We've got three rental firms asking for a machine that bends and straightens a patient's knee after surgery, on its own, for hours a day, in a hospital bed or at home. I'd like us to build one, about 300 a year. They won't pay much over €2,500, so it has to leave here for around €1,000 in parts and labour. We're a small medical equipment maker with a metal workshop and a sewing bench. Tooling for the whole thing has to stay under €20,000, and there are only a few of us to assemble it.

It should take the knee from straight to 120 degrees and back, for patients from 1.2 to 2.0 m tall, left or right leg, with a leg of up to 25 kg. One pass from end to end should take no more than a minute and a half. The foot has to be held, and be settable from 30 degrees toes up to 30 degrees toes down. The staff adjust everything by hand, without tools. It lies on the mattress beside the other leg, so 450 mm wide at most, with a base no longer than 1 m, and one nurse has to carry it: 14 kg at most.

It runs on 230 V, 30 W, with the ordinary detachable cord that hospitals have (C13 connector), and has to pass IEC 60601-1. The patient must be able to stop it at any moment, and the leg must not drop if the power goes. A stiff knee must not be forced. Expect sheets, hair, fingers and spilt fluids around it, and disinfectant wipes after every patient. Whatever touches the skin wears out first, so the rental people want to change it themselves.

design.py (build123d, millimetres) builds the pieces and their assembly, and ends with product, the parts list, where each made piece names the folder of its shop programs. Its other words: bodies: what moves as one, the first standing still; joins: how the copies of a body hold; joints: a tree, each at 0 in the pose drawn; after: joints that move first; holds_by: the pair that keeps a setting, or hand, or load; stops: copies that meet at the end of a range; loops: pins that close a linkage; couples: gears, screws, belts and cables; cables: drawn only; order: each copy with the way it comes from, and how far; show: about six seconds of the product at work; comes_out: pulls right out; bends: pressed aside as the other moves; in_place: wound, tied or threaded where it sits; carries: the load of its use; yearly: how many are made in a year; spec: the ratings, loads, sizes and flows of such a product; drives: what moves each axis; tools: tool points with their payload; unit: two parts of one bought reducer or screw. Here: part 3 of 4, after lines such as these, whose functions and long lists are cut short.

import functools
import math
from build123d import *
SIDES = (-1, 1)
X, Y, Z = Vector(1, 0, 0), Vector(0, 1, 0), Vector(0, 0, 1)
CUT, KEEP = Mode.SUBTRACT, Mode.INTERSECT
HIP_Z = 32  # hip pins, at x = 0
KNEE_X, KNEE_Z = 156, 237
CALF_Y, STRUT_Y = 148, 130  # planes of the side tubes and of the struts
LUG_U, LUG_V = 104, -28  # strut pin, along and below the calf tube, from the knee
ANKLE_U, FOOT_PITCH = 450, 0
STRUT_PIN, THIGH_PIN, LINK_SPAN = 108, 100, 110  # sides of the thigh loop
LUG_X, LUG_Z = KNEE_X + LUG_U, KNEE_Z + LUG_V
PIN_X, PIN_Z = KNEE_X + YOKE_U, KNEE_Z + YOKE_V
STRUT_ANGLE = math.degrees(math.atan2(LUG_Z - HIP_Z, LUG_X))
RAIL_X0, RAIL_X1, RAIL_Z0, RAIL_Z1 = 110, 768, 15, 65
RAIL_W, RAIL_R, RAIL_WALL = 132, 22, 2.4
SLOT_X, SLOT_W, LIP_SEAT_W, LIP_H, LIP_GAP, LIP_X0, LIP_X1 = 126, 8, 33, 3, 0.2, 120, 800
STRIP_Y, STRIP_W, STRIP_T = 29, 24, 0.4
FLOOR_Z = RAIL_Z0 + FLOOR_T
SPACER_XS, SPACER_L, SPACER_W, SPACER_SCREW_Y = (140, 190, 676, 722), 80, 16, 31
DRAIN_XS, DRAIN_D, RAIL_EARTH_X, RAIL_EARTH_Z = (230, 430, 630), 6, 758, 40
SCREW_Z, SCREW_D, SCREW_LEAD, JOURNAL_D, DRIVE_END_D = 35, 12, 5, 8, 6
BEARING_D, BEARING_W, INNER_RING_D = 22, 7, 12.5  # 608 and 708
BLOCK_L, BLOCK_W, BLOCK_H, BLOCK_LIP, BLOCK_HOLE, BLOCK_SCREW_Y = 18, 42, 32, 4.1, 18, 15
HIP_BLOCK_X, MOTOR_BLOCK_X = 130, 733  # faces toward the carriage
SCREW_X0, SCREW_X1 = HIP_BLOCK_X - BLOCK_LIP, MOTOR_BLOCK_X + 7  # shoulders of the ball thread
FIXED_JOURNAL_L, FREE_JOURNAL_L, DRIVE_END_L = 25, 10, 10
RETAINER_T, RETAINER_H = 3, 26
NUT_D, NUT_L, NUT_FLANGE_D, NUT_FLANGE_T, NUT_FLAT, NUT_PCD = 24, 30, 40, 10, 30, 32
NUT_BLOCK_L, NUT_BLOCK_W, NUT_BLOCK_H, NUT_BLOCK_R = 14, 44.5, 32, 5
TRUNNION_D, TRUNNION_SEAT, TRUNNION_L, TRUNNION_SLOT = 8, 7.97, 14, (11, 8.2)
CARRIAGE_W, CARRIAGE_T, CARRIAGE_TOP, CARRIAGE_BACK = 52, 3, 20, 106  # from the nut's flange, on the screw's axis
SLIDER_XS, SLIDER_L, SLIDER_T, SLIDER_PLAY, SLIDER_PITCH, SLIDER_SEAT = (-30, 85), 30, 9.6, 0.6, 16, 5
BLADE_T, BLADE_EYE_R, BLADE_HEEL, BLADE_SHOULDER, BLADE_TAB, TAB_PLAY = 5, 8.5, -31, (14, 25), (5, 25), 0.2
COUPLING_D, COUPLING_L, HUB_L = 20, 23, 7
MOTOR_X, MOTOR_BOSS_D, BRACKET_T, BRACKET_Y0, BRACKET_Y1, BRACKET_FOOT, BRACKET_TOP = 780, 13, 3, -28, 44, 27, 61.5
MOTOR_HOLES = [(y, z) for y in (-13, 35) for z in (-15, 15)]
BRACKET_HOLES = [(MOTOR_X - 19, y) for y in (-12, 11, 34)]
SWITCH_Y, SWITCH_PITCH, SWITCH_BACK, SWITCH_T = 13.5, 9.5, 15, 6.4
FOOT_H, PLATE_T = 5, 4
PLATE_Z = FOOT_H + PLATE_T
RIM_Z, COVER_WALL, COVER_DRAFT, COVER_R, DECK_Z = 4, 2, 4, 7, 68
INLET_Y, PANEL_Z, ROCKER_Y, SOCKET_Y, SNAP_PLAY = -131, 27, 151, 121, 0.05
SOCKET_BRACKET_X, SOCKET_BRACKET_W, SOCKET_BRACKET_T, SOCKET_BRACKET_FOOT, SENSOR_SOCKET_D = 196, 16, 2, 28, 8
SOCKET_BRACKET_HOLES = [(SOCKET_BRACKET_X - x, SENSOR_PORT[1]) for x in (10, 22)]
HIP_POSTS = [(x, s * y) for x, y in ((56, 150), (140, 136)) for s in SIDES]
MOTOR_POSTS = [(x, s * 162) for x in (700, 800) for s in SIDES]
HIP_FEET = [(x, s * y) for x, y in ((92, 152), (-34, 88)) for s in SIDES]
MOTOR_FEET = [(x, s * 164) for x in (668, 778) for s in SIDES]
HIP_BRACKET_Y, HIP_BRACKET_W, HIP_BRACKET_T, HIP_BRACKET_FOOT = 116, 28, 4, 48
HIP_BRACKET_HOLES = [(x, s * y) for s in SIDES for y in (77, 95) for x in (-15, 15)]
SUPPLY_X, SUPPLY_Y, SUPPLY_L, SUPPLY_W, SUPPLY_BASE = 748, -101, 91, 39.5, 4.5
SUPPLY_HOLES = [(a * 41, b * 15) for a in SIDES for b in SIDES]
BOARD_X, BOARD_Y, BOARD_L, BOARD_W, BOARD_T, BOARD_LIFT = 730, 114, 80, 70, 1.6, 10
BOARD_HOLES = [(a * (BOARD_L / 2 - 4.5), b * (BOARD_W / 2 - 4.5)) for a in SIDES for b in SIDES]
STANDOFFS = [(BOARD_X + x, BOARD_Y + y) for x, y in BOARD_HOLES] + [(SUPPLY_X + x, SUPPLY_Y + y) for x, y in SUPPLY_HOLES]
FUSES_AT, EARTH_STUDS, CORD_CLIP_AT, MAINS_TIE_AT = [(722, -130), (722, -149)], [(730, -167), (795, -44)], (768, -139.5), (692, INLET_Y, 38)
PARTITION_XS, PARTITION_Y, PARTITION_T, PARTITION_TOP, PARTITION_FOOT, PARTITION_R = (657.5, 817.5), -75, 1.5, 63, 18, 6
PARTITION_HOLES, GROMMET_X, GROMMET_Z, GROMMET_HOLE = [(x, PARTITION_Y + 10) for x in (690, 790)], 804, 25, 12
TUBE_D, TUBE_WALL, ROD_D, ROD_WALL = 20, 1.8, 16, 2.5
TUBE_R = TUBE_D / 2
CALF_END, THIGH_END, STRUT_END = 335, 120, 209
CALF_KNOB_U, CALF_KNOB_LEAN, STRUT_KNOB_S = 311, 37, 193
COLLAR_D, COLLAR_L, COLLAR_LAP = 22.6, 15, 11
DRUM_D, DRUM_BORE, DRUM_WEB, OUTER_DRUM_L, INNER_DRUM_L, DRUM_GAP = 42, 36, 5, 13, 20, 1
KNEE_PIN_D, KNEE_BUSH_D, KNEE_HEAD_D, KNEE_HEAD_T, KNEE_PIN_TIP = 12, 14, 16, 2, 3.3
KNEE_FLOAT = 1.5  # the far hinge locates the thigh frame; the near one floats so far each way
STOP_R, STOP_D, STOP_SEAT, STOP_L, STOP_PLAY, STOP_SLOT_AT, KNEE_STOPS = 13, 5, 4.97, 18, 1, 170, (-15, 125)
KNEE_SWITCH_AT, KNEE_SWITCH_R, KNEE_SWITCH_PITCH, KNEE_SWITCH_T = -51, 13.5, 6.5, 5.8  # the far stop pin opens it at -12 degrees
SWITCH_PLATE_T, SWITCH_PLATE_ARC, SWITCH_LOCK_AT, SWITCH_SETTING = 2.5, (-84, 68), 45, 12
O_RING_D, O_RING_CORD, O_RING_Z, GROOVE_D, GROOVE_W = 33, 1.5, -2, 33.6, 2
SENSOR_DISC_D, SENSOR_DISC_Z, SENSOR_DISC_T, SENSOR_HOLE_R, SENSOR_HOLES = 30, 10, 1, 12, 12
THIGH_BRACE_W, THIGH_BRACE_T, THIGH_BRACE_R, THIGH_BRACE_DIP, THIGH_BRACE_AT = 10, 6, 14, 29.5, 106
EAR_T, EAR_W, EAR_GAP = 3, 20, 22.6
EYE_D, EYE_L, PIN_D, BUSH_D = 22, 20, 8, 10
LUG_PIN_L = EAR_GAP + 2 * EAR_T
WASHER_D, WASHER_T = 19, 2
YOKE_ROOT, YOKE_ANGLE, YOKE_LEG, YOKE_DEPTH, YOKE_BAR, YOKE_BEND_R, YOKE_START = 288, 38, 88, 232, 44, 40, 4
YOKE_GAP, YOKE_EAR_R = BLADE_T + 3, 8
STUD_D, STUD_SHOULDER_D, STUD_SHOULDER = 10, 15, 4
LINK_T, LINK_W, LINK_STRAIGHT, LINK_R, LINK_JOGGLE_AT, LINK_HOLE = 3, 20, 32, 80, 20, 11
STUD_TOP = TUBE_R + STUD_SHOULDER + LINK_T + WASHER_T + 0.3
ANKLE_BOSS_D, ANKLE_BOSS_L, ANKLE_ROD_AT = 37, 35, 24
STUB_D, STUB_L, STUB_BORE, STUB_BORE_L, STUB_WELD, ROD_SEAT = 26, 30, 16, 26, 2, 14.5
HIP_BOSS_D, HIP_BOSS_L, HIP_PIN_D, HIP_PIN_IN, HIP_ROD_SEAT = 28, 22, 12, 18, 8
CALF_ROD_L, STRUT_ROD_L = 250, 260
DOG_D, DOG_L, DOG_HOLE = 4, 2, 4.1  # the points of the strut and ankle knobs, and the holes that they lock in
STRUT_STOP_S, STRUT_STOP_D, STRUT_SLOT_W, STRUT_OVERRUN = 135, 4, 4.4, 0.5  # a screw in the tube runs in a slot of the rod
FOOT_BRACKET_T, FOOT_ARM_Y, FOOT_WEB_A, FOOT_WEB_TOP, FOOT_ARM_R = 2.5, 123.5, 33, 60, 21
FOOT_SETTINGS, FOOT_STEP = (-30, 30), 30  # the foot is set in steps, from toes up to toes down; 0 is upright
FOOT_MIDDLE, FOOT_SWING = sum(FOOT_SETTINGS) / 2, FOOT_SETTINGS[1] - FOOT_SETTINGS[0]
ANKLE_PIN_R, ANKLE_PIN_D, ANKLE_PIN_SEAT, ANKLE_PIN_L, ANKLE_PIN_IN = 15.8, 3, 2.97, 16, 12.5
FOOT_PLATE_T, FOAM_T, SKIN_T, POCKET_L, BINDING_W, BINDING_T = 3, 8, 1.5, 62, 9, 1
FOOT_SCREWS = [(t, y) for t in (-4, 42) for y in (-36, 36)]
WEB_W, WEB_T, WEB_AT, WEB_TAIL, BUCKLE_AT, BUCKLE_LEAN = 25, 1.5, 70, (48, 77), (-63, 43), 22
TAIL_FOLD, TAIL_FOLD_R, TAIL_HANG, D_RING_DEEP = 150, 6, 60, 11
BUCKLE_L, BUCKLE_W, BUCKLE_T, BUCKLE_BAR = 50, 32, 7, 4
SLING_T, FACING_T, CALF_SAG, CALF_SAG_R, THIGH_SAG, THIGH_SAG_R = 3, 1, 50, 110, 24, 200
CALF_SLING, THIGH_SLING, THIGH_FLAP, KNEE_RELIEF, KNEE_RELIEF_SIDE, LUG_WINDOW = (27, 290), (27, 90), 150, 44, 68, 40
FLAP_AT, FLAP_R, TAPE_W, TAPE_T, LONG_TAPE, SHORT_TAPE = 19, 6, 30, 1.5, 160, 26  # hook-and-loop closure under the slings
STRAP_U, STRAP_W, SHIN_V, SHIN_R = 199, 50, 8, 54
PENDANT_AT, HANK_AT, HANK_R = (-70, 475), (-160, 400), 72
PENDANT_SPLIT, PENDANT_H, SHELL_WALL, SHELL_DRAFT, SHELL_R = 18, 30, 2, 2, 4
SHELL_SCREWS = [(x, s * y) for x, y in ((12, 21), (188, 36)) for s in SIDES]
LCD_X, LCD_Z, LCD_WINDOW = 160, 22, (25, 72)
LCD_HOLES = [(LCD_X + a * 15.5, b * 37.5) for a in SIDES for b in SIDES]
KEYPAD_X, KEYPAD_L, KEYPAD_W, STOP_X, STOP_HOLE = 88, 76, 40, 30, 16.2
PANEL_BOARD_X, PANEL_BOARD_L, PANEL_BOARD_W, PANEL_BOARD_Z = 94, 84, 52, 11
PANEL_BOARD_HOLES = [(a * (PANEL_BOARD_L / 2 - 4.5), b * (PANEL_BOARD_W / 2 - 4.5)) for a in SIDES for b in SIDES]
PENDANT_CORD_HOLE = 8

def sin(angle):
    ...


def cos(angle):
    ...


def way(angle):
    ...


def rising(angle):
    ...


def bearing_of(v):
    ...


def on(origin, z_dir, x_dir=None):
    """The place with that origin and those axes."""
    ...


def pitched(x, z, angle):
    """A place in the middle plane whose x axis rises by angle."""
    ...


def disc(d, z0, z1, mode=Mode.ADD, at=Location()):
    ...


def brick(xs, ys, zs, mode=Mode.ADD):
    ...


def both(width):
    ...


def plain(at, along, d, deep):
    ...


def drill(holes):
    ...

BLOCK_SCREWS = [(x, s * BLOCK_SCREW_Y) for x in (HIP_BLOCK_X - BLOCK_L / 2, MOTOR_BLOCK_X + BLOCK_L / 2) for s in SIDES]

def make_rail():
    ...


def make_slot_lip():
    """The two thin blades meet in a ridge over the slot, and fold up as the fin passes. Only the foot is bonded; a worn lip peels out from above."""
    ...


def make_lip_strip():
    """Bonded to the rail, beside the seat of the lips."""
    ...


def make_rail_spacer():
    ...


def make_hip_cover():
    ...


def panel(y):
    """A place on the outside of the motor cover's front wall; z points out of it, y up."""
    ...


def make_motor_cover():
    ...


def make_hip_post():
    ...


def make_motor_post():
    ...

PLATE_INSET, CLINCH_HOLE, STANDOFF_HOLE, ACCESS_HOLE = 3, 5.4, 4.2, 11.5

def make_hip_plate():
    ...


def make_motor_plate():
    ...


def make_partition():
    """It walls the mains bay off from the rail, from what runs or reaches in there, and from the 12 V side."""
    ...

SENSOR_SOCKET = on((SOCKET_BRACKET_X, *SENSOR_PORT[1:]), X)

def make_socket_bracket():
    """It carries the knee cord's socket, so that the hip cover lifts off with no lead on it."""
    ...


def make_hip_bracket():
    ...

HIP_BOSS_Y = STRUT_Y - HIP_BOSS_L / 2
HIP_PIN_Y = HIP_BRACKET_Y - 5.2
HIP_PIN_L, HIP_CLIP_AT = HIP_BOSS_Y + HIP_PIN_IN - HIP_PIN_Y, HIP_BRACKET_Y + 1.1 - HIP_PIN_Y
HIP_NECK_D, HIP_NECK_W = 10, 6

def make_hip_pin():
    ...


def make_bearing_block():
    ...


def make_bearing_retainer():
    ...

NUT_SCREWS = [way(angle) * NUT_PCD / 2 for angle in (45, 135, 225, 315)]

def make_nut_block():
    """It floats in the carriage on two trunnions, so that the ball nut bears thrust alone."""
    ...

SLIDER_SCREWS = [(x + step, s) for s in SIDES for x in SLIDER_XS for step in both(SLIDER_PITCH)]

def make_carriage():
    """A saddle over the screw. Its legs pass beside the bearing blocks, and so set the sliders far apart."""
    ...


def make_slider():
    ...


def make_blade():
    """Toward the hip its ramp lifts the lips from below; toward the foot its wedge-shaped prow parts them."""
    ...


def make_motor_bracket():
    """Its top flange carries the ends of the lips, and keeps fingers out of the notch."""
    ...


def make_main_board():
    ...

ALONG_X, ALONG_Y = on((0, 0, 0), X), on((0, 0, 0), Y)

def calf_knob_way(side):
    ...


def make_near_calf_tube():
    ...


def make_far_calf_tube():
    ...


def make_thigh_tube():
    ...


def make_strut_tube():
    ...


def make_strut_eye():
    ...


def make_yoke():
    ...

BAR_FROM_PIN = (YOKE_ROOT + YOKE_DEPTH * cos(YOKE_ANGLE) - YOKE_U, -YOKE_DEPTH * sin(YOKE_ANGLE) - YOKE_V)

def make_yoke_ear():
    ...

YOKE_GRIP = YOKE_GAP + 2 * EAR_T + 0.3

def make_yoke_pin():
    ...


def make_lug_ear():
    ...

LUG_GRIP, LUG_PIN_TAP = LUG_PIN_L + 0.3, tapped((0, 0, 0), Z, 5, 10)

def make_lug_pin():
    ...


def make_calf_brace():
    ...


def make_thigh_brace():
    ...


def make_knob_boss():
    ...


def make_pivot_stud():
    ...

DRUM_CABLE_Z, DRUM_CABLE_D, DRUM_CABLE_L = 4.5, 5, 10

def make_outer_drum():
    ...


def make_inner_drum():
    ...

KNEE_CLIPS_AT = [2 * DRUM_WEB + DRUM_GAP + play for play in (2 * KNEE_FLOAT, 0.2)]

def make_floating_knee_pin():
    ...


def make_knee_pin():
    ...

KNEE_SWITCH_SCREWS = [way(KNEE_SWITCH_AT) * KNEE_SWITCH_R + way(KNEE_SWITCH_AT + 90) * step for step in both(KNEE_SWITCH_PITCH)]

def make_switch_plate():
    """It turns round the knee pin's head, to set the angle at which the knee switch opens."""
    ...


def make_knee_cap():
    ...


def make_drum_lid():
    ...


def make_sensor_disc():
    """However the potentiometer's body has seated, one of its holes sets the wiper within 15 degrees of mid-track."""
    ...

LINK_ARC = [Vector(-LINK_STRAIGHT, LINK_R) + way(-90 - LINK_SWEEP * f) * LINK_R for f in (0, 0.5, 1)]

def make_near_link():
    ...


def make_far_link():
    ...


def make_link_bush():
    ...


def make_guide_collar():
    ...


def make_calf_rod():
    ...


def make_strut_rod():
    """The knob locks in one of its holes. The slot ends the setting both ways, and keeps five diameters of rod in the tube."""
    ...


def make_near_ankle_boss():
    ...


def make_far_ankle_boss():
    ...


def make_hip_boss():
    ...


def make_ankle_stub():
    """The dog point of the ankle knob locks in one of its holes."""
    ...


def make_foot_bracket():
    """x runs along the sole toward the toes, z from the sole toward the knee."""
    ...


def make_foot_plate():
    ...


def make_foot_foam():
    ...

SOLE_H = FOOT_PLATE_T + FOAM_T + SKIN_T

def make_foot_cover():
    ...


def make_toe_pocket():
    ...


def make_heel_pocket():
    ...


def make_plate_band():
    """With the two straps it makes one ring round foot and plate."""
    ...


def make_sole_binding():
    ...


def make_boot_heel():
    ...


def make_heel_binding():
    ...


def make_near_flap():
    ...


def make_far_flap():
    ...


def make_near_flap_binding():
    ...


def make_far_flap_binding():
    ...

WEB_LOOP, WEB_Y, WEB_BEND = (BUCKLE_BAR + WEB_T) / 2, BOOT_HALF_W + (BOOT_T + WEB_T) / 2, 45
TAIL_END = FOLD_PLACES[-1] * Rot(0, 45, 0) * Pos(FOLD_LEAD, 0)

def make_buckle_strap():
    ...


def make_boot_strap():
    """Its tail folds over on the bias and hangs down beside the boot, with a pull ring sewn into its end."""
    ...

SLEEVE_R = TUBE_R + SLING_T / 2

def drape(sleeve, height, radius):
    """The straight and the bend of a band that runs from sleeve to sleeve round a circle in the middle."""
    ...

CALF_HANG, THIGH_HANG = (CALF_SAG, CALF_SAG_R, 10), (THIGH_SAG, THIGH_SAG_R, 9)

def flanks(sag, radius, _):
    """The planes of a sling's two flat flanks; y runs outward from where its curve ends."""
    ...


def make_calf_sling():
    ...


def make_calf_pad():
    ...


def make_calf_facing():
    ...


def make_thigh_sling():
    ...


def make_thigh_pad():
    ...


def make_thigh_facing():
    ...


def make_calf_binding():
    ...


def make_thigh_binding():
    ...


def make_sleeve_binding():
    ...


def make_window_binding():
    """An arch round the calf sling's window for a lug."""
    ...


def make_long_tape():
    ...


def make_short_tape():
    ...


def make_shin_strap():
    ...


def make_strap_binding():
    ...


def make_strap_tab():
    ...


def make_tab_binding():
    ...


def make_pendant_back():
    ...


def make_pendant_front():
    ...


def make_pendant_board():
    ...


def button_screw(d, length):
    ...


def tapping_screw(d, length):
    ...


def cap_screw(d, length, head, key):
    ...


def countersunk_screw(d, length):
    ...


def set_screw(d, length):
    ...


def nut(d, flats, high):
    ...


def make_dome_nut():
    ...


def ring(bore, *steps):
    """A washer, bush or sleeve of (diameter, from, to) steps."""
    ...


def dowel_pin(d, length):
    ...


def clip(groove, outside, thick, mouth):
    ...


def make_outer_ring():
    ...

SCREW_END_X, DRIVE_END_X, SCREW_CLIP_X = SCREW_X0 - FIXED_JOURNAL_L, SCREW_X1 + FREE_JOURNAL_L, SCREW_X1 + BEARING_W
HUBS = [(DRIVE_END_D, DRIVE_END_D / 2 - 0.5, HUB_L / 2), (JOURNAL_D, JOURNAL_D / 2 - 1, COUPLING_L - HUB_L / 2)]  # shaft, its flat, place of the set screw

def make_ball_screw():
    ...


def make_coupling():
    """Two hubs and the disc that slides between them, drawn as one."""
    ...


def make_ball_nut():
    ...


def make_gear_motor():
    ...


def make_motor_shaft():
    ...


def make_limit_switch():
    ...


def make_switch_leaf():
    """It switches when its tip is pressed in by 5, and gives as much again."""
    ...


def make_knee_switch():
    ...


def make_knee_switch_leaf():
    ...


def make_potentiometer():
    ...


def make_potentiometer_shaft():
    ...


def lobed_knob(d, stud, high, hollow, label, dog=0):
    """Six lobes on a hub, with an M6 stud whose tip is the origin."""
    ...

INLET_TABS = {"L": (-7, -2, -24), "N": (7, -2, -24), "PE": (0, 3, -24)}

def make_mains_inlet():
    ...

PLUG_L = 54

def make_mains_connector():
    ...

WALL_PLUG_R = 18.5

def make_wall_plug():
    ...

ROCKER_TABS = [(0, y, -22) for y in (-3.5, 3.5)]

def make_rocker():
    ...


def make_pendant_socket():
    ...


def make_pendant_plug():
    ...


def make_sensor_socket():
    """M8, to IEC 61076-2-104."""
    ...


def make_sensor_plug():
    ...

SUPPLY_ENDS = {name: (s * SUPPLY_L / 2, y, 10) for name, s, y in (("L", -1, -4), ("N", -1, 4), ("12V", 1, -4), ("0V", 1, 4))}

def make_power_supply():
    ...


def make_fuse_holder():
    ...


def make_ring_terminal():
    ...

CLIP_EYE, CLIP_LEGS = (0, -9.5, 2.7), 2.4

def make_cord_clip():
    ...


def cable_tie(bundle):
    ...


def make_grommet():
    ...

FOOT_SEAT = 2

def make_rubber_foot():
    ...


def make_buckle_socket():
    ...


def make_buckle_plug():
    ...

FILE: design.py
def make_d_ring():
    with BuildPart() as d_ring:
        with BuildSketch():
            Ellipse(D_RING_DEEP + BUCKLE_BAR, WEB_W / 2 + 1 + BUCKLE_BAR)
            Ellipse(D_RING_DEEP, WEB_W / 2 + 1, mode=CUT)
            split(bisect_by=Plane.YZ.offset(-BUCKLE_BAR / 2 - 0.5))
        extrude(amount=BUCKLE_BAR / 2 + 0.3, both=True)
        fillet(d_ring.edges().filter_by(GeomType.ELLIPSE), 1.2)
        disc(BUCKLE_BAR, *both(WEB_W + 6), at=ALONG_Y)
    return d_ring.part


def make_display():
    with BuildPart() as display:
        brick(both(36), both(80), (-BOARD_T, 0))
        brick(both(24.3), both(71.3), (0, 7.6))
        brick(both(16), both(64.5), (7.2, 7.6), CUT)
        drill([plain((x - LCD_X, y, 0), -Z, 2.5, BOARD_T) for x, y in LCD_HOLES])
    return display.part


def make_keypad():
    with BuildPart() as keypad:
        with BuildSketch():
            RectangleRounded(KEYPAD_L, KEYPAD_W, 3)
        extrude(amount=0.8)
        with BuildSketch(), GridLocations(18, 18, 4, 2):
            RectangleRounded(12, 13, 3)
        extrude(amount=1.4)
    return keypad.part


# ================================================================ places
def side_place(x, y, z, x_dir, s):
    """A place on side s whose y axis points outward."""
    return on((x, s * y, z), x_dir.cross(Y * s), x_dir)


def along_screw(x, x_dir=Y):
    return on((x, 0, SCREW_Z), X, x_dir)


def from_below(x, y, z=FOOT_H):
    return on((x, y, z), -Z)


def spot(place, *local):
    return (place * Pos(*local)).position


def tapes(frame, hang, *along):
    """Places between a sling and its two flaps."""
    out = drape(SLEEVE_R, hang[1] - hang[0], hang[1])[0] - FLAP_AT - TAPE_W / 2
    return [frame * Location(plane) * on((u, out, -s * SLING_T / 2), Z * s) for u in along for s, plane in zip(SIDES, flanks(*hang))]


HIP, KNEE, LUG, PIN = Vector(0, 0, HIP_Z), Vector(KNEE_X, 0, KNEE_Z), Vector(LUG_X, 0, LUG_Z), Vector(PIN_X, 0, PIN_Z)
ANKLE = KNEE + X * ANKLE_U
STRUT_UP = rising(STRUT_ANGLE)
STRUT_STUD = LUG - STRUT_UP * STRUT_PIN
DIAGONAL = STRUT_STUD - KNEE
KNEE_ANGLE = math.degrees(math.atan2(-DIAGONAL.Z, -DIAGONAL.X) - math.acos((THIGH_PIN ** 2 + DIAGONAL.length ** 2 - LINK_SPAN ** 2) / (2 * THIGH_PIN * DIAGONAL.length)))
THIGH_UP = rising(KNEE_ANGLE)
THIGH_STUD = KNEE - THIGH_UP * THIGH_PIN
LINK_ANGLE = math.degrees(math.atan2((THIGH_STUD - STRUT_STUD).Z, (THIGH_STUD - STRUT_STUD).X)) - bearing_of(LINK_ARC[2])
CALF, THIGH = pitched(KNEE_X, KNEE_Z, 0), pitched(KNEE_X, KNEE_Z, KNEE_ANGLE)
SOLE_UP, SOLE_OUT = rising(90 - FOOT_PITCH), rising(180 - FOOT_PITCH)
FOOT = on(ANKLE, SOLE_OUT, SOLE_UP)
FOOT_PLATE = FOOT * Pos(0, 0, -FOOT_WEB_A)
SOLE = FOOT_PLATE * Pos(0, 0, SOLE_H)
BUCKLE = SOLE * on((WEB_AT, *BUCKLE_AT), (0, -cos(BUCKLE_LEAN), sin(BUCKLE_LEAN)), (0, sin(BUCKLE_LEAN), cos(BUCKLE_LEAN)))
PULL_RING = SOLE * Pos(WEB_AT, 0) * TAIL_END * on((TAIL_HANG, WEB_LOOP, 0), Y)
CARRIAGE_X = PIN_X - CARRIAGE_BACK
CARRIAGE = Pos(CARRIAGE_X, 0, SCREW_Z)
THRUST_XS = (SCREW_X0 - BEARING_W, SCREW_X0 - 2 * BEARING_W)  # back to back; the lock nuts close the preload that is ground into the pair
LOCK_X = THRUST_XS[1]
FIXED_END = on((LOCK_X, 0, SCREW_Z), -X)
COUPLING = along_screw(DRIVE_END_X + DRIVE_END_L - HUB_L, Z)
MOTOR = on((MOTOR_X, 0, SCREW_Z), -X, -Y)
SWITCH_TOPS = [Vector(x, SWITCH_Y, FLOOR_Z + BLOCK_H + SWITCH_T) for x in (HIP_BLOCK_X - SWITCH_BACK, MOTOR_BLOCK_X + SWITCH_BACK)]
SWITCHES = [on(SWITCH_TOPS[0] - Z * SWITCH_T, Z, -Y), on(SWITCH_TOPS[1], -Z, -Y)]
OUTER_DRUMS = [on(KNEE + Y * s * (CALF_Y + DRUM_GAP / 2), Y * s, rising(sum(KNEE_STOPS) / 2 + s * (STOP_SLOT_AT - 180))) for s in SIDES]
INNER_DRUMS = [on(KNEE + Y * s * (CALF_Y + DRUM_GAP / 2 - gap), -Y * s, -THIGH_UP) for s, gap in zip(SIDES, (KNEE_FLOAT, DRUM_GAP))]
KNEE_BUSHES = [OUTER_DRUMS[0] * Pos(0, 0, DRUM_WEB), OUTER_DRUMS[1] * on((0, 0, 0), -Z)]
KNEE_PINS = [place * on((0, 0, DRUM_WEB), -Z) for place in INNER_DRUMS]
CAPS = [on(spot(place, 0, 0, z), Plane(place).z_dir, -Z) for places, z in ((OUTER_DRUMS, OUTER_DRUM_L), (INNER_DRUMS, INNER_DRUM_L)) for place in places]
SENSOR = KNEE_PINS[1] * Pos(0, 0, -KNEE_HEAD_T)
SWITCH_SEAT = INNER_DRUMS[1] * Pos(0, 0, DRUM_WEB + SWITCH_PLATE_T)
KNEE_SWITCH = SWITCH_SEAT * on(way(KNEE_SWITCH_AT) * KNEE_SWITCH_R + Z * KNEE_SWITCH_T, -Z, way(KNEE_SWITCH_AT - 90))
STUDS = [on(at + Y * s * y, Y * s) for at, y in ((STRUT_STUD, STRUT_Y), (THIGH_STUD, CALF_Y)) for s in SIDES]
STRUTS = [side_place(LUG_X, STRUT_Y, LUG_Z, -STRUT_UP, s) for s in SIDES]
LUGS = [on(LUG + Y * s * STRUT_Y, Y * s * face, Z) for s in SIDES for face in (1, -1)]
LUG_PINS = [place * on((0, 0, LUG_PIN_L / 2), -Z) for place in LUGS[::2]]
CLAMPS = [on(KNEE + Vector(CALF_KNOB_U, s * CALF_Y, 0), calf_knob_way(s)) for s in SIDES]
CLAMPS += [on(LUG - STRUT_UP * STRUT_KNOB_S + Y * s * STRUT_Y, Y * s) for s in SIDES]
CLAMPS += [Pos(ANKLE + Y * s * CALF_Y) for s in SIDES]
THIGH_ENDS = [on(KNEE - THIGH_UP * THIGH_END + Y * s * CALF_Y, -THIGH_UP, Y) for s in SIDES]
YOKE_PIN = on(PIN - Y * (YOKE_GAP / 2 + EAR_T), Y, -X)
SUPPLY, BOARD = Pos(SUPPLY_X, SUPPLY_Y, FOOT_H + BOARD_LIFT), Pos(BOARD_X, BOARD_Y, FOOT_H + BOARD_LIFT)
FUSES = [on((*at, PLATE_Z), Z, -Y) for at in FUSES_AT]
RAIL_EARTH = on((RAIL_EARTH_X, -RAIL_W / 2, RAIL_EARTH_Z), -Y, -Z)
EARTH_LUGS = [on((*at, PLATE_Z), Z, way(turn)) for at, turn in zip(EARTH_STUDS, (0, 215))] + [RAIL_EARTH * Pos(0, 0, 0.5)]
MAINS, SOCKET = panel(INLET_Y) * Pos(0, 0, SNAP_PLAY), panel(SOCKET_Y) * Pos(0, 0, -COVER_WALL)
CORD_CLIPS = [Pos(*CORD_CLIP_AT, PLATE_Z + k * CLIP_LEGS) * Rot(0, 0, turn) for k, turn in enumerate((180, 0))]
PENDANT = Pos(*PENDANT_AT)
WALL_PLUG = on((720, -400, WALL_PLUG_R), (0.6, -0.8, 0), (0.8, 0.6, 0))

if __name__ == "__main__":
    m3x6, m3x8, m3x10, m4x8, m4x10, m4x12, m4x16, m5x10, m6x10 = (button_screw(*size) for size in ((3, 6), (3, 8), (3, 10), (4, 8), (4, 10), (4, 12), (4, 16), (5, 10), (6, 10)))
    lip, spacer, hip_post, motor_post, foot = make_slot_lip(), make_rail_spacer(), make_hip_post(), make_motor_post(), make_rubber_foot()

    block, slider, trunnion, switch, outer_ring = make_bearing_block(), make_slider(), dowel_pin(TRUNNION_D, TRUNNION_L), make_limit_switch(), make_outer_ring()
    thigh_tube, strut_tube, eye, yoke_ear, lug_ear, lug_pin = make_thigh_tube(), make_strut_tube(), make_strut_eye(), make_yoke_ear(), make_lug_ear(), make_lug_pin()
    outer_drum, inner_drum, cap, lid = make_outer_drum(), make_inner_drum(), make_knee_cap(), make_drum_lid()
    boss, stud, link_bush, collar, stub = make_knob_boss(), make_pivot_stud(), make_link_bush(), make_guide_collar(), make_ankle_stub()
    calf_rod, strut_rod, hip_boss = make_calf_rod(), make_strut_rod(), make_hip_boss()
    large_knob, small_knob, ankle_knob = lobed_knob(46, 20, 17, 4.5, 24), lobed_knob(39, 18, 18, 2.5, 0, DOG_L), lobed_knob(46, 18, 17, 4.5, 24, DOG_L)
    inner_ring, clinch_nut, standoff = ring(JOURNAL_D, (INNER_RING_D, 0, BEARING_W)), ring(4, (CLINCH_HOLE, -0.9, 0), (7.9, 0, 2)), ring(3, (STANDOFF_HOLE, 0, BOARD_LIFT))
    small_bush, large_bush = ring(PIN_D + 0.04, (15, 0, 1), (BUSH_D, -3, 0)), ring(KNEE_PIN_D + 0.06, (20, 0, 1), (KNEE_BUSH_D, -5, 0))
    washer, white_washer, circlip = ring(5.3, (10, 0, 1)), ring(5.3, (WASHER_D, 0, WASHER_T)), clip(11.5, 16, 1, 2)
    tube_plug, cord_relief = ring(4.5, (TUBE_D, 0, 3), (14, -11, 0), *[(TUBE_D - 2 * TUBE_WALL + 0.1, z, z + 1.5) for z in (-4, -7, -10)]), ring(4, (12, 0.5, 2.5), (PENDANT_CORD_HOLE, -2.6, 0.5), (9.5, -4, -2.6))
    cover_screw, shell_screw, display_screw = tapping_screw(3.5, 13), tapping_screw(2.9, 9.5), tapping_screw(2.2, 6.5)
    switch_screw, hub_screw, boss_screw, foot_screw = cap_screw(2, 10, 3.8, 1.5), set_screw(4, 6), set_screw(5, 8), countersunk_screw(4, 10)
    terminal, toothed_washer, earth_nut, dome_nut = make_ring_terminal(), ring(4.3, (8, 0, 0.5)), nut(4, 7, 3.2), make_dome_nut()
    e_clip, stop_pin, o_ring = clip(6, 12, 0.7, 5.2), dowel_pin(STOP_D, STOP_L), Solid.make_torus((O_RING_D + O_RING_CORD) / 2, O_RING_CORD / 2)
    long_tape, short_tape, sleeve_binding = make_long_tape(), make_short_tape(), make_sleeve_binding()

    assembly = Compound(children=[
        Pos() * make_rail(),  # Rail-1
        *[on(((LIP_X0 + LIP_X1) / 2, 0, RAIL_Z1 - LIP_H), Z, X * s) * lip for s in SIDES],  # Slot lip
        *[Pos(0, s * STRIP_Y, RAIL_Z1) * make_lip_strip() for s in SIDES],  # Lip strip
        *[Pos(x, 0, PLATE_Z) * spacer for x in SPACER_XS],  # Rail spacer
        Pos(0, 0, FOOT_H) * make_hip_plate(),  # Hip plate-1
        Pos(0, 0, FOOT_H) * make_motor_plate(),  # Motor plate-1
        *[from_below(x, s * SPACER_SCREW_Y) * m4x16 for x in SPACER_XS for s in SIDES],  # Rail screw
        *[Pos(x, y, PLATE_Z) * clinch_nut for x, y in HIP_FEET + MOTOR_FEET],  # Clinch nut
        *[Pos(x, y, PLATE_Z + PARTITION_T) * clinch_nut for x, y in PARTITION_HOLES],  # Clinch nut
        *[Pos(x, y) * foot for x, y in HIP_FEET + MOTOR_FEET],  # Rubber foot
        *[from_below(x, y, FOOT_H - FOOT_SEAT) * m4x8 for x, y in HIP_FEET + MOTOR_FEET],  # Foot screw
        Pos() * make_hip_cover(),  # Hip cover-1
        Pos() * make_motor_cover(),  # Motor cover-1
        *[Pos(x, y, PLATE_Z) * hip_post for x, y in HIP_POSTS],  # Hip cover post
        *[Pos(x, y, PLATE_Z) * motor_post for x, y in MOTOR_POSTS],  # Motor cover post
        *[from_below(x, y) * cover_screw for x, y in HIP_POSTS + MOTOR_POSTS],  # Cover screw
        *[Rot(0, 0, turn) * make_hip_bracket() for turn in (180, 0)],  # Hip bracket
        *[from_below(x, y) * m4x8 for x, y in HIP_BRACKET_HOLES],  # Bracket screw
        *[on(HIP + Y * s * HIP_BRACKET_Y, Y * s) * large_bush for s in SIDES],  # Hip bush
        *[on(HIP + Y * s * HIP_PIN_Y, Y * s, -STRUT_UP) * make_hip_pin() for s in SIDES],  # Hip pin
        *[on(HIP + Y * s * (HIP_PIN_Y + HIP_CLIP_AT + 0.05), Y * s) * circlip for s in SIDES],  # Hip circlip
        *[on(HIP + Y * s * HIP_BOSS_Y, Y * s, STRUT_UP) * hip_boss for s in SIDES],  # Hip boss
        *[on(HIP + Y * s * STRUT_Y - STRUT_UP * (HIP_NECK_D / 2 + 8), -STRUT_UP, Y) * boss_screw for s in SIDES],  # Boss set screw
        *[on(HIP + Y * s * STRUT_Y + STRUT_UP * HIP_ROD_SEAT, rising(STRUT_ANGLE + s * 90), STRUT_UP) * strut_rod for s in SIDES],  # Strut rod

        along_screw(0, Z) * make_ball_screw(),  # Ball screw-1
        CARRIAGE * on((0, 0, 0), -X) * make_ball_nut(),  # Ball nut-1
        on((HIP_BLOCK_X, 0, SCREW_Z), -X, -Y) * block,  # Bearing block-1
        along_screw(MOTOR_BLOCK_X) * block,  # Bearing block-2
        *[from_below(x, y, RAIL_Z0) * m6x10 for x, y in BLOCK_SCREWS],  # Block screw
        *[along_screw(x) * outer_ring for x in THRUST_XS],  # Angular bearing outer ring
        *[along_screw(x) * inner_ring for x in THRUST_XS],  # Angular bearing inner ring
        along_screw(SCREW_X1) * outer_ring,  # Bearing outer ring-1
        along_screw(SCREW_X1) * inner_ring,  # Bearing inner ring-1
        along_screw(SCREW_CLIP_X + 0.05) * clip(7.6, 11, 0.8, 1.5),  # Screw circlip-1
        FIXED_END * make_bearing_retainer(),  # Bearing retainer-1
        *[FIXED_END * Pos(s * BLOCK_SCREW_Y, 0, RETAINER_T) * m4x10 for s in SIDES],  # Retainer screw
        *[FIXED_END * Pos(0, 0, 4 * k) * nut(JOURNAL_D, 13, 4) for k in (0, 1)],  # Lock nut
        along_screw(CARRIAGE_X - NUT_BLOCK_L) * make_nut_block(),  # Nut block-1
        *[CARRIAGE * on((NUT_FLANGE_T, p.X, p.Y), X) * m4x16 for p in NUT_SCREWS],  # Nut screw
        *[CARRIAGE * on((-NUT_BLOCK_L / 2, s * (CARRIAGE_W / 2 + 1.5), 0), -Y * s) * trunnion for s in SIDES],  # Trunnion pin
        CARRIAGE * make_carriage(),  # Carriage-1
        *[CARRIAGE * on((x, s * CARRIAGE_W / 2, 0), Y * s) * slider for s in SIDES for x in SLIDER_XS],  # Slider
        *[CARRIAGE * on((x, s * (CARRIAGE_W / 2 + SLIDER_SEAT), 0), Y * s) * m4x8 for x, s in SLIDER_SCREWS],  # Slider screw
        CARRIAGE * on((0, BLADE_T / 2, 0), -Y) * make_blade(),  # Carriage fin-1
        on(PIN + Y * BLADE_T / 2, Y) * ring(PIN_D + 0.04, (13, 0, 1), (BUSH_D, -BLADE_T, 0)),  # Fin bush-1
        on(PIN - Y * BLADE_T / 2, -Y) * ring(8.4, (13, 0, 1)),  # Fin washer-1
        COUPLING * make_coupling(),  # Coupling-1
        *[COUPLING * on((flat + 6, 0, z), X) * hub_screw for _, flat, z in HUBS],  # Hub set screw
        Pos() * make_motor_bracket(),  # Motor bracket-1
        MOTOR * make_gear_motor(),  # Gear motor-1
        on((MOTOR_X, 0, SCREW_Z), -X, Z) * make_motor_shaft(),  # Gear motor shaft-1
        *[on((MOTOR_X - BRACKET_T, y, SCREW_Z + z), -X) * m4x8 for y, z in MOTOR_HOLES],  # Motor screw
        *[place * switch for place in SWITCHES],  # Limit switch
        *[place * make_switch_leaf() for place in SWITCHES],  # Switch leaf
        *[Pos(top + Y * y) * switch_screw for top in SWITCH_TOPS for y in both(SWITCH_PITCH)],  # Switch screw

        SUPPLY * make_power_supply(),  # Power supply-1
        *[place * make_fuse_holder() for place in FUSES],  # Fuse holder
        *[SUPPLY * Pos(x, y, SUPPLY_BASE) * m3x10 for x, y in SUPPLY_HOLES],  # Supply screw
        *[from_below(x, y) * m3x8 for x, y in BRACKET_HOLES + FUSES_AT + SOCKET_BRACKET_HOLES],  # Chassis screw
        *[Pos(x, y, FOOT_H) * standoff for x, y in STANDOFFS],  # Standoff
        Pos() * make_partition(),  # Partition-1
        *[from_below(x, y) * m4x8 for x, y in PARTITION_HOLES],  # Partition screw
        on((GROMMET_X, PARTITION_Y, GROMMET_Z), Y) * make_grommet(),  # Grommet-1
        BOARD * make_main_board(),  # Main board-1
        *[BOARD * Pos(x, y, BOARD_T) * m3x6 for x, y in BOARD_HOLES],  # Board screw
        *[Pos(x, y, FOOT_H) * ring(0, (4, 0, 12)) for x, y in EARTH_STUDS],  # Earth stud
        *[place * terminal for place in EARTH_LUGS],  # Earth terminal
        *[place * toothed_washer for place in (*(lug * Pos(0, 0, 0.8) for lug in EARTH_LUGS[:2]), RAIL_EARTH)],  # Toothed lock washer
        *[place * earth_nut for place in (*(lug * Pos(0, 0, 1.3) for lug in EARTH_LUGS[:2]), RAIL_EARTH * on((0, 0, -RAIL_WALL), -Z, Y))],  # Earth nut
        EARTH_LUGS[2] * Pos(0, 0, 0.8) * m4x8,  # Earth screw-1
        MAINS * make_mains_inlet(),  # Mains inlet-1
        MAINS * make_mains_connector(),  # Mains connector-1
        WALL_PLUG * make_wall_plug(),  # Wall plug-1
        panel(ROCKER_Y) * make_rocker(),  # Power switch-1
        SOCKET * make_pendant_socket(),  # Pendant socket-1
        panel(SOCKET_Y) * nut(12, 14, 2),  # Socket nut-1
        SOCKET * make_pendant_plug(),  # Pendant plug-1
        *[place * make_cord_clip() for place in CORD_CLIPS],  # Cord clip
        from_below(*CORD_CLIP_AT) * m4x12,  # Clip screw-1
        CORD_CLIPS[1] * Pos(0, 0, CLIP_LEGS) * dome_nut,  # Dome nut-1
        on(MAINS_TIE_AT, X, -Z) * Pos(0, 0, 2.25) * cable_tie(6.2),  # Mains tie-1
        Pos() * make_socket_bracket(),  # Socket bracket-1
        SENSOR_SOCKET * make_sensor_socket(),  # Sensor socket-1
        SENSOR_SOCKET * Pos(0, 0, SOCKET_BRACKET_T) * nut(SENSOR_SOCKET_D, 10, 2),  # Sensor socket nut-1
        SENSOR_SOCKET * make_sensor_plug(),  # Sensor plug-1

        CALF * Pos(0, -CALF_Y) * make_near_calf_tube(),  # Near calf tube-1
        CALF * Pos(0, CALF_Y) * make_far_calf_tube(),  # Far calf tube-1
        CALF * Pos(LUG_U, 0) * make_calf_brace(),  # Calf brace-1
        CALF * pitched(YOKE_ROOT, 0, -YOKE_ANGLE) * make_yoke(),  # Yoke-1
        *[on(PIN + Y * s * YOKE_GAP / 2, Y * s, (BAR_FROM_PIN[0], 0, BAR_FROM_PIN[1])) * yoke_ear for s in SIDES],  # Yoke ear
        YOKE_PIN * make_yoke_pin(),  # Yoke pin-1
        YOKE_PIN * Pos(0, 0, YOKE_GRIP + 0.05) * e_clip,  # Pin clip-1
        *[place * Pos(0, 0, EAR_GAP / 2) * lug_ear for place in LUGS],  # Lug ear
        *[place * lug_pin for place in LUG_PINS],  # Lug pin
        *[place * Pos(0, 0, LUG_GRIP + 0.05) * e_clip for place in LUG_PINS],  # Pin clip
        *[place * Pos(0, 0, LUG_PIN_L / 2) * white_washer for place in LUGS[::2]],  # Lug washer
        *[place * eye for place in LUGS[::2]],  # Strut eye
        *[place * Pos(0, 0, EYE_L / 2) * small_bush for place in LUGS],  # Eye bush
        *[place * strut_tube for place in STRUTS],  # Strut tube
        *[place * on((STRUT_STOP_S, -TUBE_R, 0), -Y) * button_screw(STRUT_STOP_D, 6) for place in STRUTS],  # Strut stop screw
        *[side_place(KNEE_X, CALF_Y, KNEE_Z, -THIGH_UP, s) * thigh_tube for s in SIDES],  # Thigh tube
        THIGH * Pos(-THIGH_BRACE_AT, 0) * make_thigh_brace(),  # Thigh brace-1
        *[place * tube_plug for place in THIGH_ENDS],  # Tube plug
        THIGH_ENDS[1] * Pos(0, 0, -11) * cable_tie(3),  # Cord tie-1
        *[place * outer_drum for place in OUTER_DRUMS],  # Outer drum
        *[place * inner_drum for place in INNER_DRUMS],  # Inner drum
        *[place * large_bush for place in KNEE_BUSHES],  # Knee bush
        KNEE_PINS[0] * make_floating_knee_pin(),  # Floating knee pin-1
        KNEE_PINS[1] * make_knee_pin(),  # Knee pin-1
        *[place * Pos(0, 0, z + 0.05) * circlip for place, z in zip(KNEE_PINS, KNEE_CLIPS_AT)],  # Knee circlip
        *[place * Pos(STOP_R, 0, DRUM_WEB - STOP_L) * stop_pin for place in OUTER_DRUMS],  # Stop pin
        INNER_DRUMS[1] * Pos(0, 0, DRUM_WEB) * make_switch_plate(),  # Switch plate-1
        SWITCH_SEAT * Pos(way(SWITCH_LOCK_AT) * STOP_R) * m3x6,  # Switch plate screw-1
        KNEE_SWITCH * make_knee_switch(),  # Knee switch-1
        KNEE_SWITCH * make_knee_switch_leaf(),  # Knee switch leaf-1
        *[SWITCH_SEAT * Pos(p + Z * KNEE_SWITCH_T) * cap_screw(1.6, 8, 3, 1.5) for p in KNEE_SWITCH_SCREWS],  # Knee switch screw
        *[place * cap for place in CAPS[:2]],  # Knee cap
        *[place * lid for place in CAPS[2:]],  # Drum lid
        *[place * Pos(0, 0, O_RING_Z) * o_ring for place in CAPS],  # Cap O-ring
        INNER_DRUMS[1] * on((DRUM_BORE / 2, 0, DRUM_CABLE_Z), X) * ring(3, (DRUM_CABLE_D + 0.2, -1, 5)),  # Cable sleeve-1
        SENSOR * make_potentiometer(),  # Potentiometer-1
        on(SENSOR.position, Y, Plane(OUTER_DRUMS[1]).x_dir) * make_potentiometer_shaft(),  # Potentiometer shaft-1
        OUTER_DRUMS[1] * Pos(-SENSOR_HOLE_R, 0) * ring(3.2, (6, DRUM_WEB, SENSOR_DISC_Z)),  # Sensor spacer-1
        OUTER_DRUMS[1] * Pos(0, 0, SENSOR_DISC_Z) * make_sensor_disc(),  # Sensor disc-1
        OUTER_DRUMS[1] * Pos(-SENSOR_HOLE_R, 0, SENSOR_DISC_Z + SENSOR_DISC_T) * m3x10,  # Sensor screw-1
        *[place * stud for place in STUDS],  # Pivot stud
        pitched(STRUT_STUD.X, STRUT_STUD.Z, LINK_ANGLE) * Pos(0, -STRUT_Y - TUBE_R - STUD_SHOULDER - LINK_T / 2) * make_near_link(),  # Near link-1
        pitched(STRUT_STUD.X, STRUT_STUD.Z, LINK_ANGLE) * Pos(0, STRUT_Y + TUBE_R + STUD_SHOULDER + LINK_T / 2) * make_far_link(),  # Far link-1
        *[place * Pos(0, 0, TUBE_R + STUD_SHOULDER + LINK_T) * link_bush for place in STUDS],  # Link bush
        *[place * Pos(0, 0, z) * washer for places, z in ((STUDS, STUD_TOP), (LUGS[::2], LUG_PIN_L / 2 + WASHER_T)) for place in places],  # Pivot washer
        *[place * Pos(0, 0, z + 1) * m5x10 for places, z in ((STUDS, STUD_TOP), (LUGS[::2], LUG_PIN_L / 2 + WASHER_T)) for place in places],  # Pivot screw, thread lock
        *[place * boss for place in CLAMPS[:4]],  # Knob boss
        *[place * Pos(0, 0, ROD_D / 2) * Rot(0, 0, turn) * large_knob for place, turn in zip(CLAMPS, (22, 0))],  # Large knob
        *[place * Pos(0, 0, ROD_D / 2 - DOG_L) * Rot(0, 0, 30) * small_knob for place in CLAMPS[2:4]],  # Small knob
        *[place * Pos(0, 0, STUB_D / 2 - DOG_L) * Rot(0, 0, 10) * ankle_knob for place in CLAMPS[4:]],  # Ankle knob
        *[on(at + Y * s * y, out, Y) * collar for at, y, out in ((KNEE + X * CALF_END, CALF_Y, X), (LUG - STRUT_UP * STRUT_END, STRUT_Y, -STRUT_UP)) for s in SIDES],  # Guide collar
        *[on(ANKLE + Vector(-ROD_SEAT, s * CALF_Y, 0), Z, -X) * calf_rod for s in SIDES],  # Calf rod
        on(ANKLE - Y * (CALF_Y - ANKLE_ROD_AT), -Y) * make_near_ankle_boss(),  # Near ankle boss-1
        on(ANKLE + Y * (CALF_Y - ANKLE_ROD_AT), Y) * make_far_ankle_boss(),  # Far ankle boss-1
        *[on(ANKLE + Vector(ANKLE_PIN_R, s * (CALF_Y - ANKLE_ROD_AT + ANKLE_PIN_IN), 0), -Y * s) * dowel_pin(ANKLE_PIN_D, ANKLE_PIN_L) for s in SIDES],  # Ankle pin

        FOOT * make_foot_bracket(),  # Foot bracket-1
        *[on(ANKLE + Y * s * FOOT_ARM_Y, Y * s, rising(90 - FOOT_PITCH + FOOT_MIDDLE)) * stub for s in SIDES],  # Ankle stub
        FOOT_PLATE * make_foot_plate(),  # Foot plate-1
        *[FOOT_PLATE * Pos(t, y, FOOT_PLATE_T - 0.12) * foot_screw for t, y in FOOT_SCREWS],  # Foot plate screw
        *[FOOT_PLATE * from_below(t, y, -FOOT_BRACKET_T) * dome_nut for t, y in FOOT_SCREWS],  # Dome nut
        FOOT_PLATE * Pos(0, 0, FOOT_PLATE_T) * make_foot_foam(),  # Sole foam-1
        FOOT_PLATE * make_foot_cover(),  # Sole cover-1
        FOOT_PLATE * Pos(0, 0, -SKIN_T) * make_toe_pocket(),  # Toe pocket-1
        FOOT_PLATE * Pos(0, 0, -SKIN_T) * make_heel_pocket(),  # Heel pocket-1
        FOOT_PLATE * Pos(0, 0, -SKIN_T) * make_plate_band(),  # Plate band-1
        SOLE * make_sole_binding(),  # Sole binding-1
        SOLE * make_boot_heel(),  # Boot heel-1
        SOLE * make_near_flap(),  # Near boot flap-1
        SOLE * make_far_flap(),  # Far boot flap-1
        SOLE * make_heel_binding(),  # Heel binding-1
        SOLE * make_near_flap_binding(),  # Near flap binding-1
        SOLE * make_far_flap_binding(),  # Far flap binding-1
        SOLE * Pos(WEB_AT, 0) * make_buckle_strap(),  # Buckle strap-1
        SOLE * Pos(WEB_AT, 0) * make_boot_strap(),  # Boot strap-1
        BUCKLE * make_buckle_socket(),  # Buckle socket-1
        BUCKLE * Pos(BUCKLE_L, 0) * Rot(0, 0, 180) * make_buckle_plug(),  # Buckle plug-1
        PULL_RING * make_d_ring(),  # Pull ring-1
        CALF * make_calf_sling(),  # Calf sling-1
        CALF * make_calf_pad(),  # Calf pad-1
        CALF * make_calf_facing(),  # Calf facing-1
        THIGH * make_thigh_sling(),  # Thigh sling-1
        THIGH * make_thigh_pad(),  # Thigh pad-1
        THIGH * make_thigh_facing(),  # Thigh facing-1
        *[place * long_tape for place in tapes(CALF, CALF_HANG, (LUG_U + LUG_WINDOW / 2 + CALF_SLING[1]) / 2)],  # Long tape
        *[place * short_tape for place in tapes(CALF, CALF_HANG, LUG_U - (LUG_WINDOW + SHORT_TAPE) / 2)],  # Short tape
        *[place * short_tape for place in tapes(THIGH, THIGH_HANG, -THIGH_SLING[0] - SHORT_TAPE / 2, SHORT_TAPE / 2 - THIGH_SLING[1])],  # Short tape
        CALF * Pos(STRAP_U, 0) * make_shin_strap(),  # Shin strap-1
        CALF * Pos(STRAP_U, 0) * make_strap_tab(),  # Strap tab-1
        CALF * Pos(STRAP_U, 0) * make_tab_binding(),  # Tab binding-1
        *[CALF * Pos(STRAP_U + u, 0) * make_strap_binding() for u in both(STRAP_W - BINDING_W)],  # Strap binding
        CALF * Pos(CALF_SLING[1] - BINDING_W / 2, 0) * make_calf_binding(),  # Calf binding-1
        THIGH * Pos(-THIGH_SLING[0] - BINDING_W / 2, 0) * make_thigh_binding(),  # Thigh binding-1

        *[frame * on((u + BINDING_W / 2, s * CALF_Y, 0), Z, -X * s) * sleeve_binding for frame, u in ((CALF, CALF_SLING[0]), (THIGH, -THIGH_SLING[1])) for s in SIDES],  # Sleeve binding
        *[CALF * on((LUG_U, s * CALF_Y, 0), Z, -X * s) * make_window_binding() for s in SIDES],  # Window binding

        PENDANT * make_pendant_back(),  # Pendant back-1
        PENDANT * make_pendant_front(),  # Pendant front-1
        PENDANT * Pos(PANEL_BOARD_X, 0, PANEL_BOARD_Z) * make_pendant_board(),  # Pendant board-1
        *[PENDANT * Pos(PANEL_BOARD_X + x, y, PANEL_BOARD_Z + BOARD_T) * shell_screw for x, y in PANEL_BOARD_HOLES],  # Pendant screw
        *[PENDANT * from_below(x, y, PENDANT_SPLIT - SHELL_WALL) * shell_screw for x, y in SHELL_SCREWS],  # Pendant screw
        PENDANT * Pos(LCD_X, 0, LCD_Z) * make_display(),  # Display-1
        *[PENDANT * from_below(x, y, LCD_Z - BOARD_T) * display_screw for x, y in LCD_HOLES],  # Display screw
        PENDANT * Pos(KEYPAD_X, 0, PENDANT_H) * make_keypad(),  # Keypad-1
        PENDANT * Pos(STOP_X, 0, PENDANT_H) * ring(0, (16, -16, 0), (19, 0, 2), (15, 2, 5)),  # Stop button-1
        PENDANT * Pos(STOP_X, 0, PENDANT_H - SHELL_WALL - 3) * nut(16, 19, 3),  # Stop button nut-1
        PENDANT * on((0, 0, PENDANT_SPLIT), -X) * cord_relief,  # Cord relief-1
    ])


# ================================================================ product
def copies(name, *numbers):
    """Copies by their numbers; one number alone gives that many."""
    return [f"{name}-{k}" for k in (numbers if len(numbers) > 1 else range(1, numbers[0] + 1))]


def made(material, finish, *names, **more):
    return {name: {"folder": name.lower().replace(" ", "_"), "material": material, "finish": finish, **more} for name in names}


def bought(what, material, finish, grams, *threads, **more):
    return {"bought": what, "material": material, "finish": finish, "grams": grams, **({"threads": list(threads)} if threads else {}), **more}


def thread(male, d, pitch, z0, z1, x=0, y=0):
    return {"male": male, "d": d, "pitch": pitch, "from": [x, y, z0], "to": [x, y, z1]}


def put(names, way_in=None, travel=40):
    return {"put": [names] if isinstance(names, str) else names, **({"from": way_in, "travel": travel} if way_in else {})}


def group(name, *steps):
    return {"group": name, "steps": list(steps)}


def both_sides(name, out=1, travel=40, first=1):
    """The near and the far copy, each from its own side (out = -1: from the middle)."""
    return [put(f"{name}-{first + k}", Y * s * out, travel) for k, s in enumerate(SIDES)]


def hinge(name, parent, child, at, span, **more):
    return {"name": name, "type": "hinge", "on": parent, "moves": child, "at": at, "axis": -Y, "range": span, **more}


def cable(d, colour, start, end, *points, body="base"):
    """A cable through points, or (body, point) pairs, that leaves along start and arrives along end."""
    points = [(p[0], Vector(p[1])) if isinstance(tuple(p)[0], str) else (body, Vector(p)) for p in points]
    legs = [(b[1] - a[1]) * (b[1] - a[1]).length for a, b in zip(points, points[1:])]
    ways = [Vector(start), *(a + b for a, b in zip(legs, legs[1:])), Vector(end)]
    return {"d": d, "finish": f"{colour} rubber", "through": [[*point, along.normalized()] for point, along in zip(points, ways)]}


STEEL, STRONG_STEEL, STAINLESS, ALUMINIUM, ACETAL = "mild steel S235", "structural steel S355", "stainless steel 304", "aluminium 6061-T6", "acetal (POM)"
RED, WHITE, WHITE_PLASTIC, BLACK = "#7d1420 paint", "#eeeeea paint", "#f0f0ec plastic", "#1d1e21 plastic"
BALL_SCREW = "ball screw and nut 12 x 5, thread 614 long, 6.5 kN"
ANGULAR_BEARING = "angular contact ball bearing 708 A, 8 x 22 x 7, 30 degrees, sealed, of a matched pair for ball screws, axial limit 1.45 kN"
GEAR_MOTOR = "worm gear motor 12 V 100 rpm, 0.65 N m, 58 x 40, shaft 8 mm, with suppression capacitors"
POTENTIOMETER = "conductive plastic potentiometer 12 mm, 10k linear, 300 degrees, D shaft 20, M7, 5 million cycles"
BUCKLE_NAME, SOCKET_NAME = "quick-release webbing buckle with round bars, 25 mm", "GX aviation connector, 12 mm panel socket, 6 pins, 125 V, 3 A"
STOP_BUTTON, CORD = "panel push button 16 mm, red stop, latching, two normally closed gold contacts, 30 V DC 1 A", "mains cord set 3 x 0.75 mm2, 250 V 10 A"
LIMIT_SWITCH = "snap-action limit switch 20 x 10 with leaf actuator 38 long, normally closed, gold contacts, 30 V DC 0.1 A"
KNEE_LIMIT = "subminiature snap-action switch 13 x 6 with leaf actuator 20 long, normally closed, gold contacts, 30 V DC 0.1 A"
PIVOT_SCREW = "Pivot screw, thread lock"
NEAR_FAR = ("near", "far")
CALF_TUBES, ANKLE_BOSSES, LINKS, FLAPS, FLAP_BINDINGS = ([f"Near {name}-1", f"Far {name}-1"] for name in ("calf tube", "ankle boss", "link", "boot flap", "flap binding"))
HINGE_PINS, BACKINGS = ["Floating knee pin-1", "Knee pin-1"], ["Toe pocket-1", "Plate band-1", "Heel pocket-1"]
INNER_RINGS = [*copies("Angular bearing inner ring", 2), "Bearing inner ring-1"]
KNOBS = copies("Large knob", 2) + copies("Small knob", 2) + copies("Ankle knob", 2)
KNOB_JOINTS = [f"{side} {name} knob" for name in ("calf", "strut", "ankle") for side in NEAR_FAR]
CALF_IN = CALF_END + COLLAR_L - COLLAR_LAP + ANKLE_BOSS_D / 2 - ANKLE_U
CALF_OUT = CALF_IN - ANKLE_BOSS_D / 2 + ROD_SEAT + CALF_ROD_L
FOOT_RANGE, DOG_FREE = [FOOT_PITCH - setting for setting in FOOT_SETTINGS[::-1]], 360 * (DOG_L + 1)

BOARD_PLUGS = {"supply": (-24, -27), "motor": (33, -14), "foot limit": (22, -27), "hip limit": (9, -27), "sensor": (-6, -27), "pendant": (-33, 6)}
PENDANT_PLUGS = {"cord": (-36, 0), "stop": (-24, -18), "keypad": (14, 0), "display": (36, 0)}
PLUG = {name: spot(BOARD, x, y, BOARD_T) for name, (x, y) in BOARD_PLUGS.items()}
HAND_PLUG = {name: spot(PENDANT, PANEL_BOARD_X + x, y, PANEL_BOARD_Z + BOARD_T) for name, (x, y) in PENDANT_PLUGS.items()}
INLET = {name: spot(MAINS, *at) for name, at in INLET_TABS.items()}
TERMINAL = {name: spot(SUPPLY, *at) for name, at in SUPPLY_ENDS.items()}
ROCKER = [spot(panel(ROCKER_Y), *at) for at in ROCKER_TABS]
COIL_TOP, COIL_END, COIL_D = spot(THIGH_ENDS[1], 6, 0, 26) - Z * 6, Vector(304, 158, 7), 13
CORD_END, IN_DRUM = spot(INNER_DRUMS[1], DRUM_BORE / 2 - 1.5, 0, DRUM_CABLE_Z), Plane(INNER_DRUMS[1])
TIED = Vector(MAINS_TIE_AT)


def down_to(plug, coming, high=20):
    """The last points of a cable that comes in level and drops into its socket."""
    return plug + Z * high - Vector(coming) * 12, plug + Z * (high - 12), plug


# Rails. Mains, 100 to 240 V, 0.6 A, stays behind the partition: inlet L and N - a 2 A fuse each - supply. The cord's connector is the disconnect.
# The inlet's three leads are tied together and end in locking, insulated push-on terminals; L and N are clipped down beside the fuses.
# Earth: inlet PE - stud in the motor plate; a second stud - the rail. The supply is double insulated.
# 12 V, 2.5 A: supply - power switch - main board (J1). 5 V, 0.1 A, from the board's regulator to its controller, the knee sensor and the pendant.
# Each lead to the motor cover has a loop, so that the cover lifts by 100 and the lead can be unplugged.
# Motor, 1.2 A rated: DRV8871 bridge, on J2. A shunt in the motor's own lead tells the controller to reverse when the leg resists. No brake: the worm holds the leg.
# The bridge limits itself to 0.7 A (370 N). Only while it lifts the leg, from full extension to 30 degrees, do comparators allow it 1.6 A (1050 N).
# Limit switches, normally closed, on J3 (foot, 2 pins) and J4 (hip, 3 pins): each opens the bridge's input for its own direction, whatever the software does. No two plugs of a board are alike.
# The knee switch, on J5, ends extension at -12 degrees at every strut setting. Its loop only enables a gate ahead of the foot switch, so no fault in its cord can start the motor.
# Knee potentiometer on J5, through the far thigh tube, the coiled cord, its plug and the rail's far chamber. It ends each stroke, and slows the carriage near extension.
# It reads the hinge, which bends further than the leg: the struts' hole is keyed in at each start, and the controller works out the leg's angle for that thigh length.
# Pendant on J6, by 2 m of cord: 5 V, serial lines and the stop loop, 3 mA. The stop button, a pulled plug or a broken core to the potentiometer cuts the drive twice: the bridge's 12 V, and its inputs.
# The controller feeds and reads both loops. At each turn of the stroke it drops them, and goes on only if they and the bridge's 12 V fall. The pendant reports the button's second contact.
CABLES = [
    cable(7, "black", -X, (0.6, -0.8, 0), spot(MAINS, 0, 0, PLUG_L), (556, -150, 14), (541, -190, 4), (538, -248, 4), (510, -320, 4), (430, -345, 4), (362, -300, 4),
          (344, -235, 4), (345, -180, 4), (380, -105, 4), (470, -70, 8), (535, -112, 24), (562, -153, 28), (590, -205, 14), (617, -253, 4), (670, -335, 4), WALL_PLUG.position),
    *[cable(3, colour, X, -X, INLET[pole], TIED + Vector(0, y, -0.6), spot(fuse, 0, 4, 31), spot(clip, *CLIP_EYE) + Vector(10, 0, 27), spot(clip, *CLIP_EYE) + Vector(24, 0, 13.5),
            *[spot(clip, *CLIP_EYE) - X * x for x in (-11, -5, 5, 11)], spot(fuse, 0, 19, 8))
      for pole, colour, y, fuse, clip in zip("LN", ("brown", "blue"), (1.5, -1.5), FUSES, CORD_CLIPS)],
    *[cable(2, colour, -X, X, spot(fuse, 0, -19, 8), (spot(fuse, 0, -19, 8) + TERMINAL[pole]) / 2 - X * bow, TERMINAL[pole]) for pole, colour, fuse, bow in zip("LN", ("brown", "blue"), FUSES, (12, 22))],
    cable(2, "green", X, -X, INLET["PE"], TIED + Z * 1.5, (730, -140, 44), (772, -165, 43), (788, -167, 28), (772, -167, 14), spot(EARTH_LUGS[0], 17, 0, 2.2)),
    cable(2, "green", Plane(EARTH_LUGS[1]).x_dir, Z, spot(EARTH_LUGS[1], 17, 0, 2.2), (768, -62.5, 13), spot(EARTH_LUGS[2], 17, 0, 2.2)),
    *[cable(2, colour, X, arrives, TERMINAL[end], (x, -86, GROMMET_Z), (x, -62, GROMMET_Z), (x, -32, 12), (x, 48, 12), *onward) for colour, end, x, arrives, onward in (
        ("black", "0V", GROMMET_X - 1.3, -Z, [(780, 72, 14), (728, 74, 28), *down_to(PLUG["supply"] + X * 2, way(135), 22)]),
        ("red", "12V", GROMMET_X + 1.3, -X, [(805, 125, 14), (780, 152, 20), (700, 152, 22), ROCKER[0]]))],
    cable(2, "red", X, -Z, ROCKER[1], (700, 149, 42), (755, 146, 44), (772, 127, 44), (755, 107, 44), *down_to(PLUG["supply"] - X * 2, way(200), 24)),
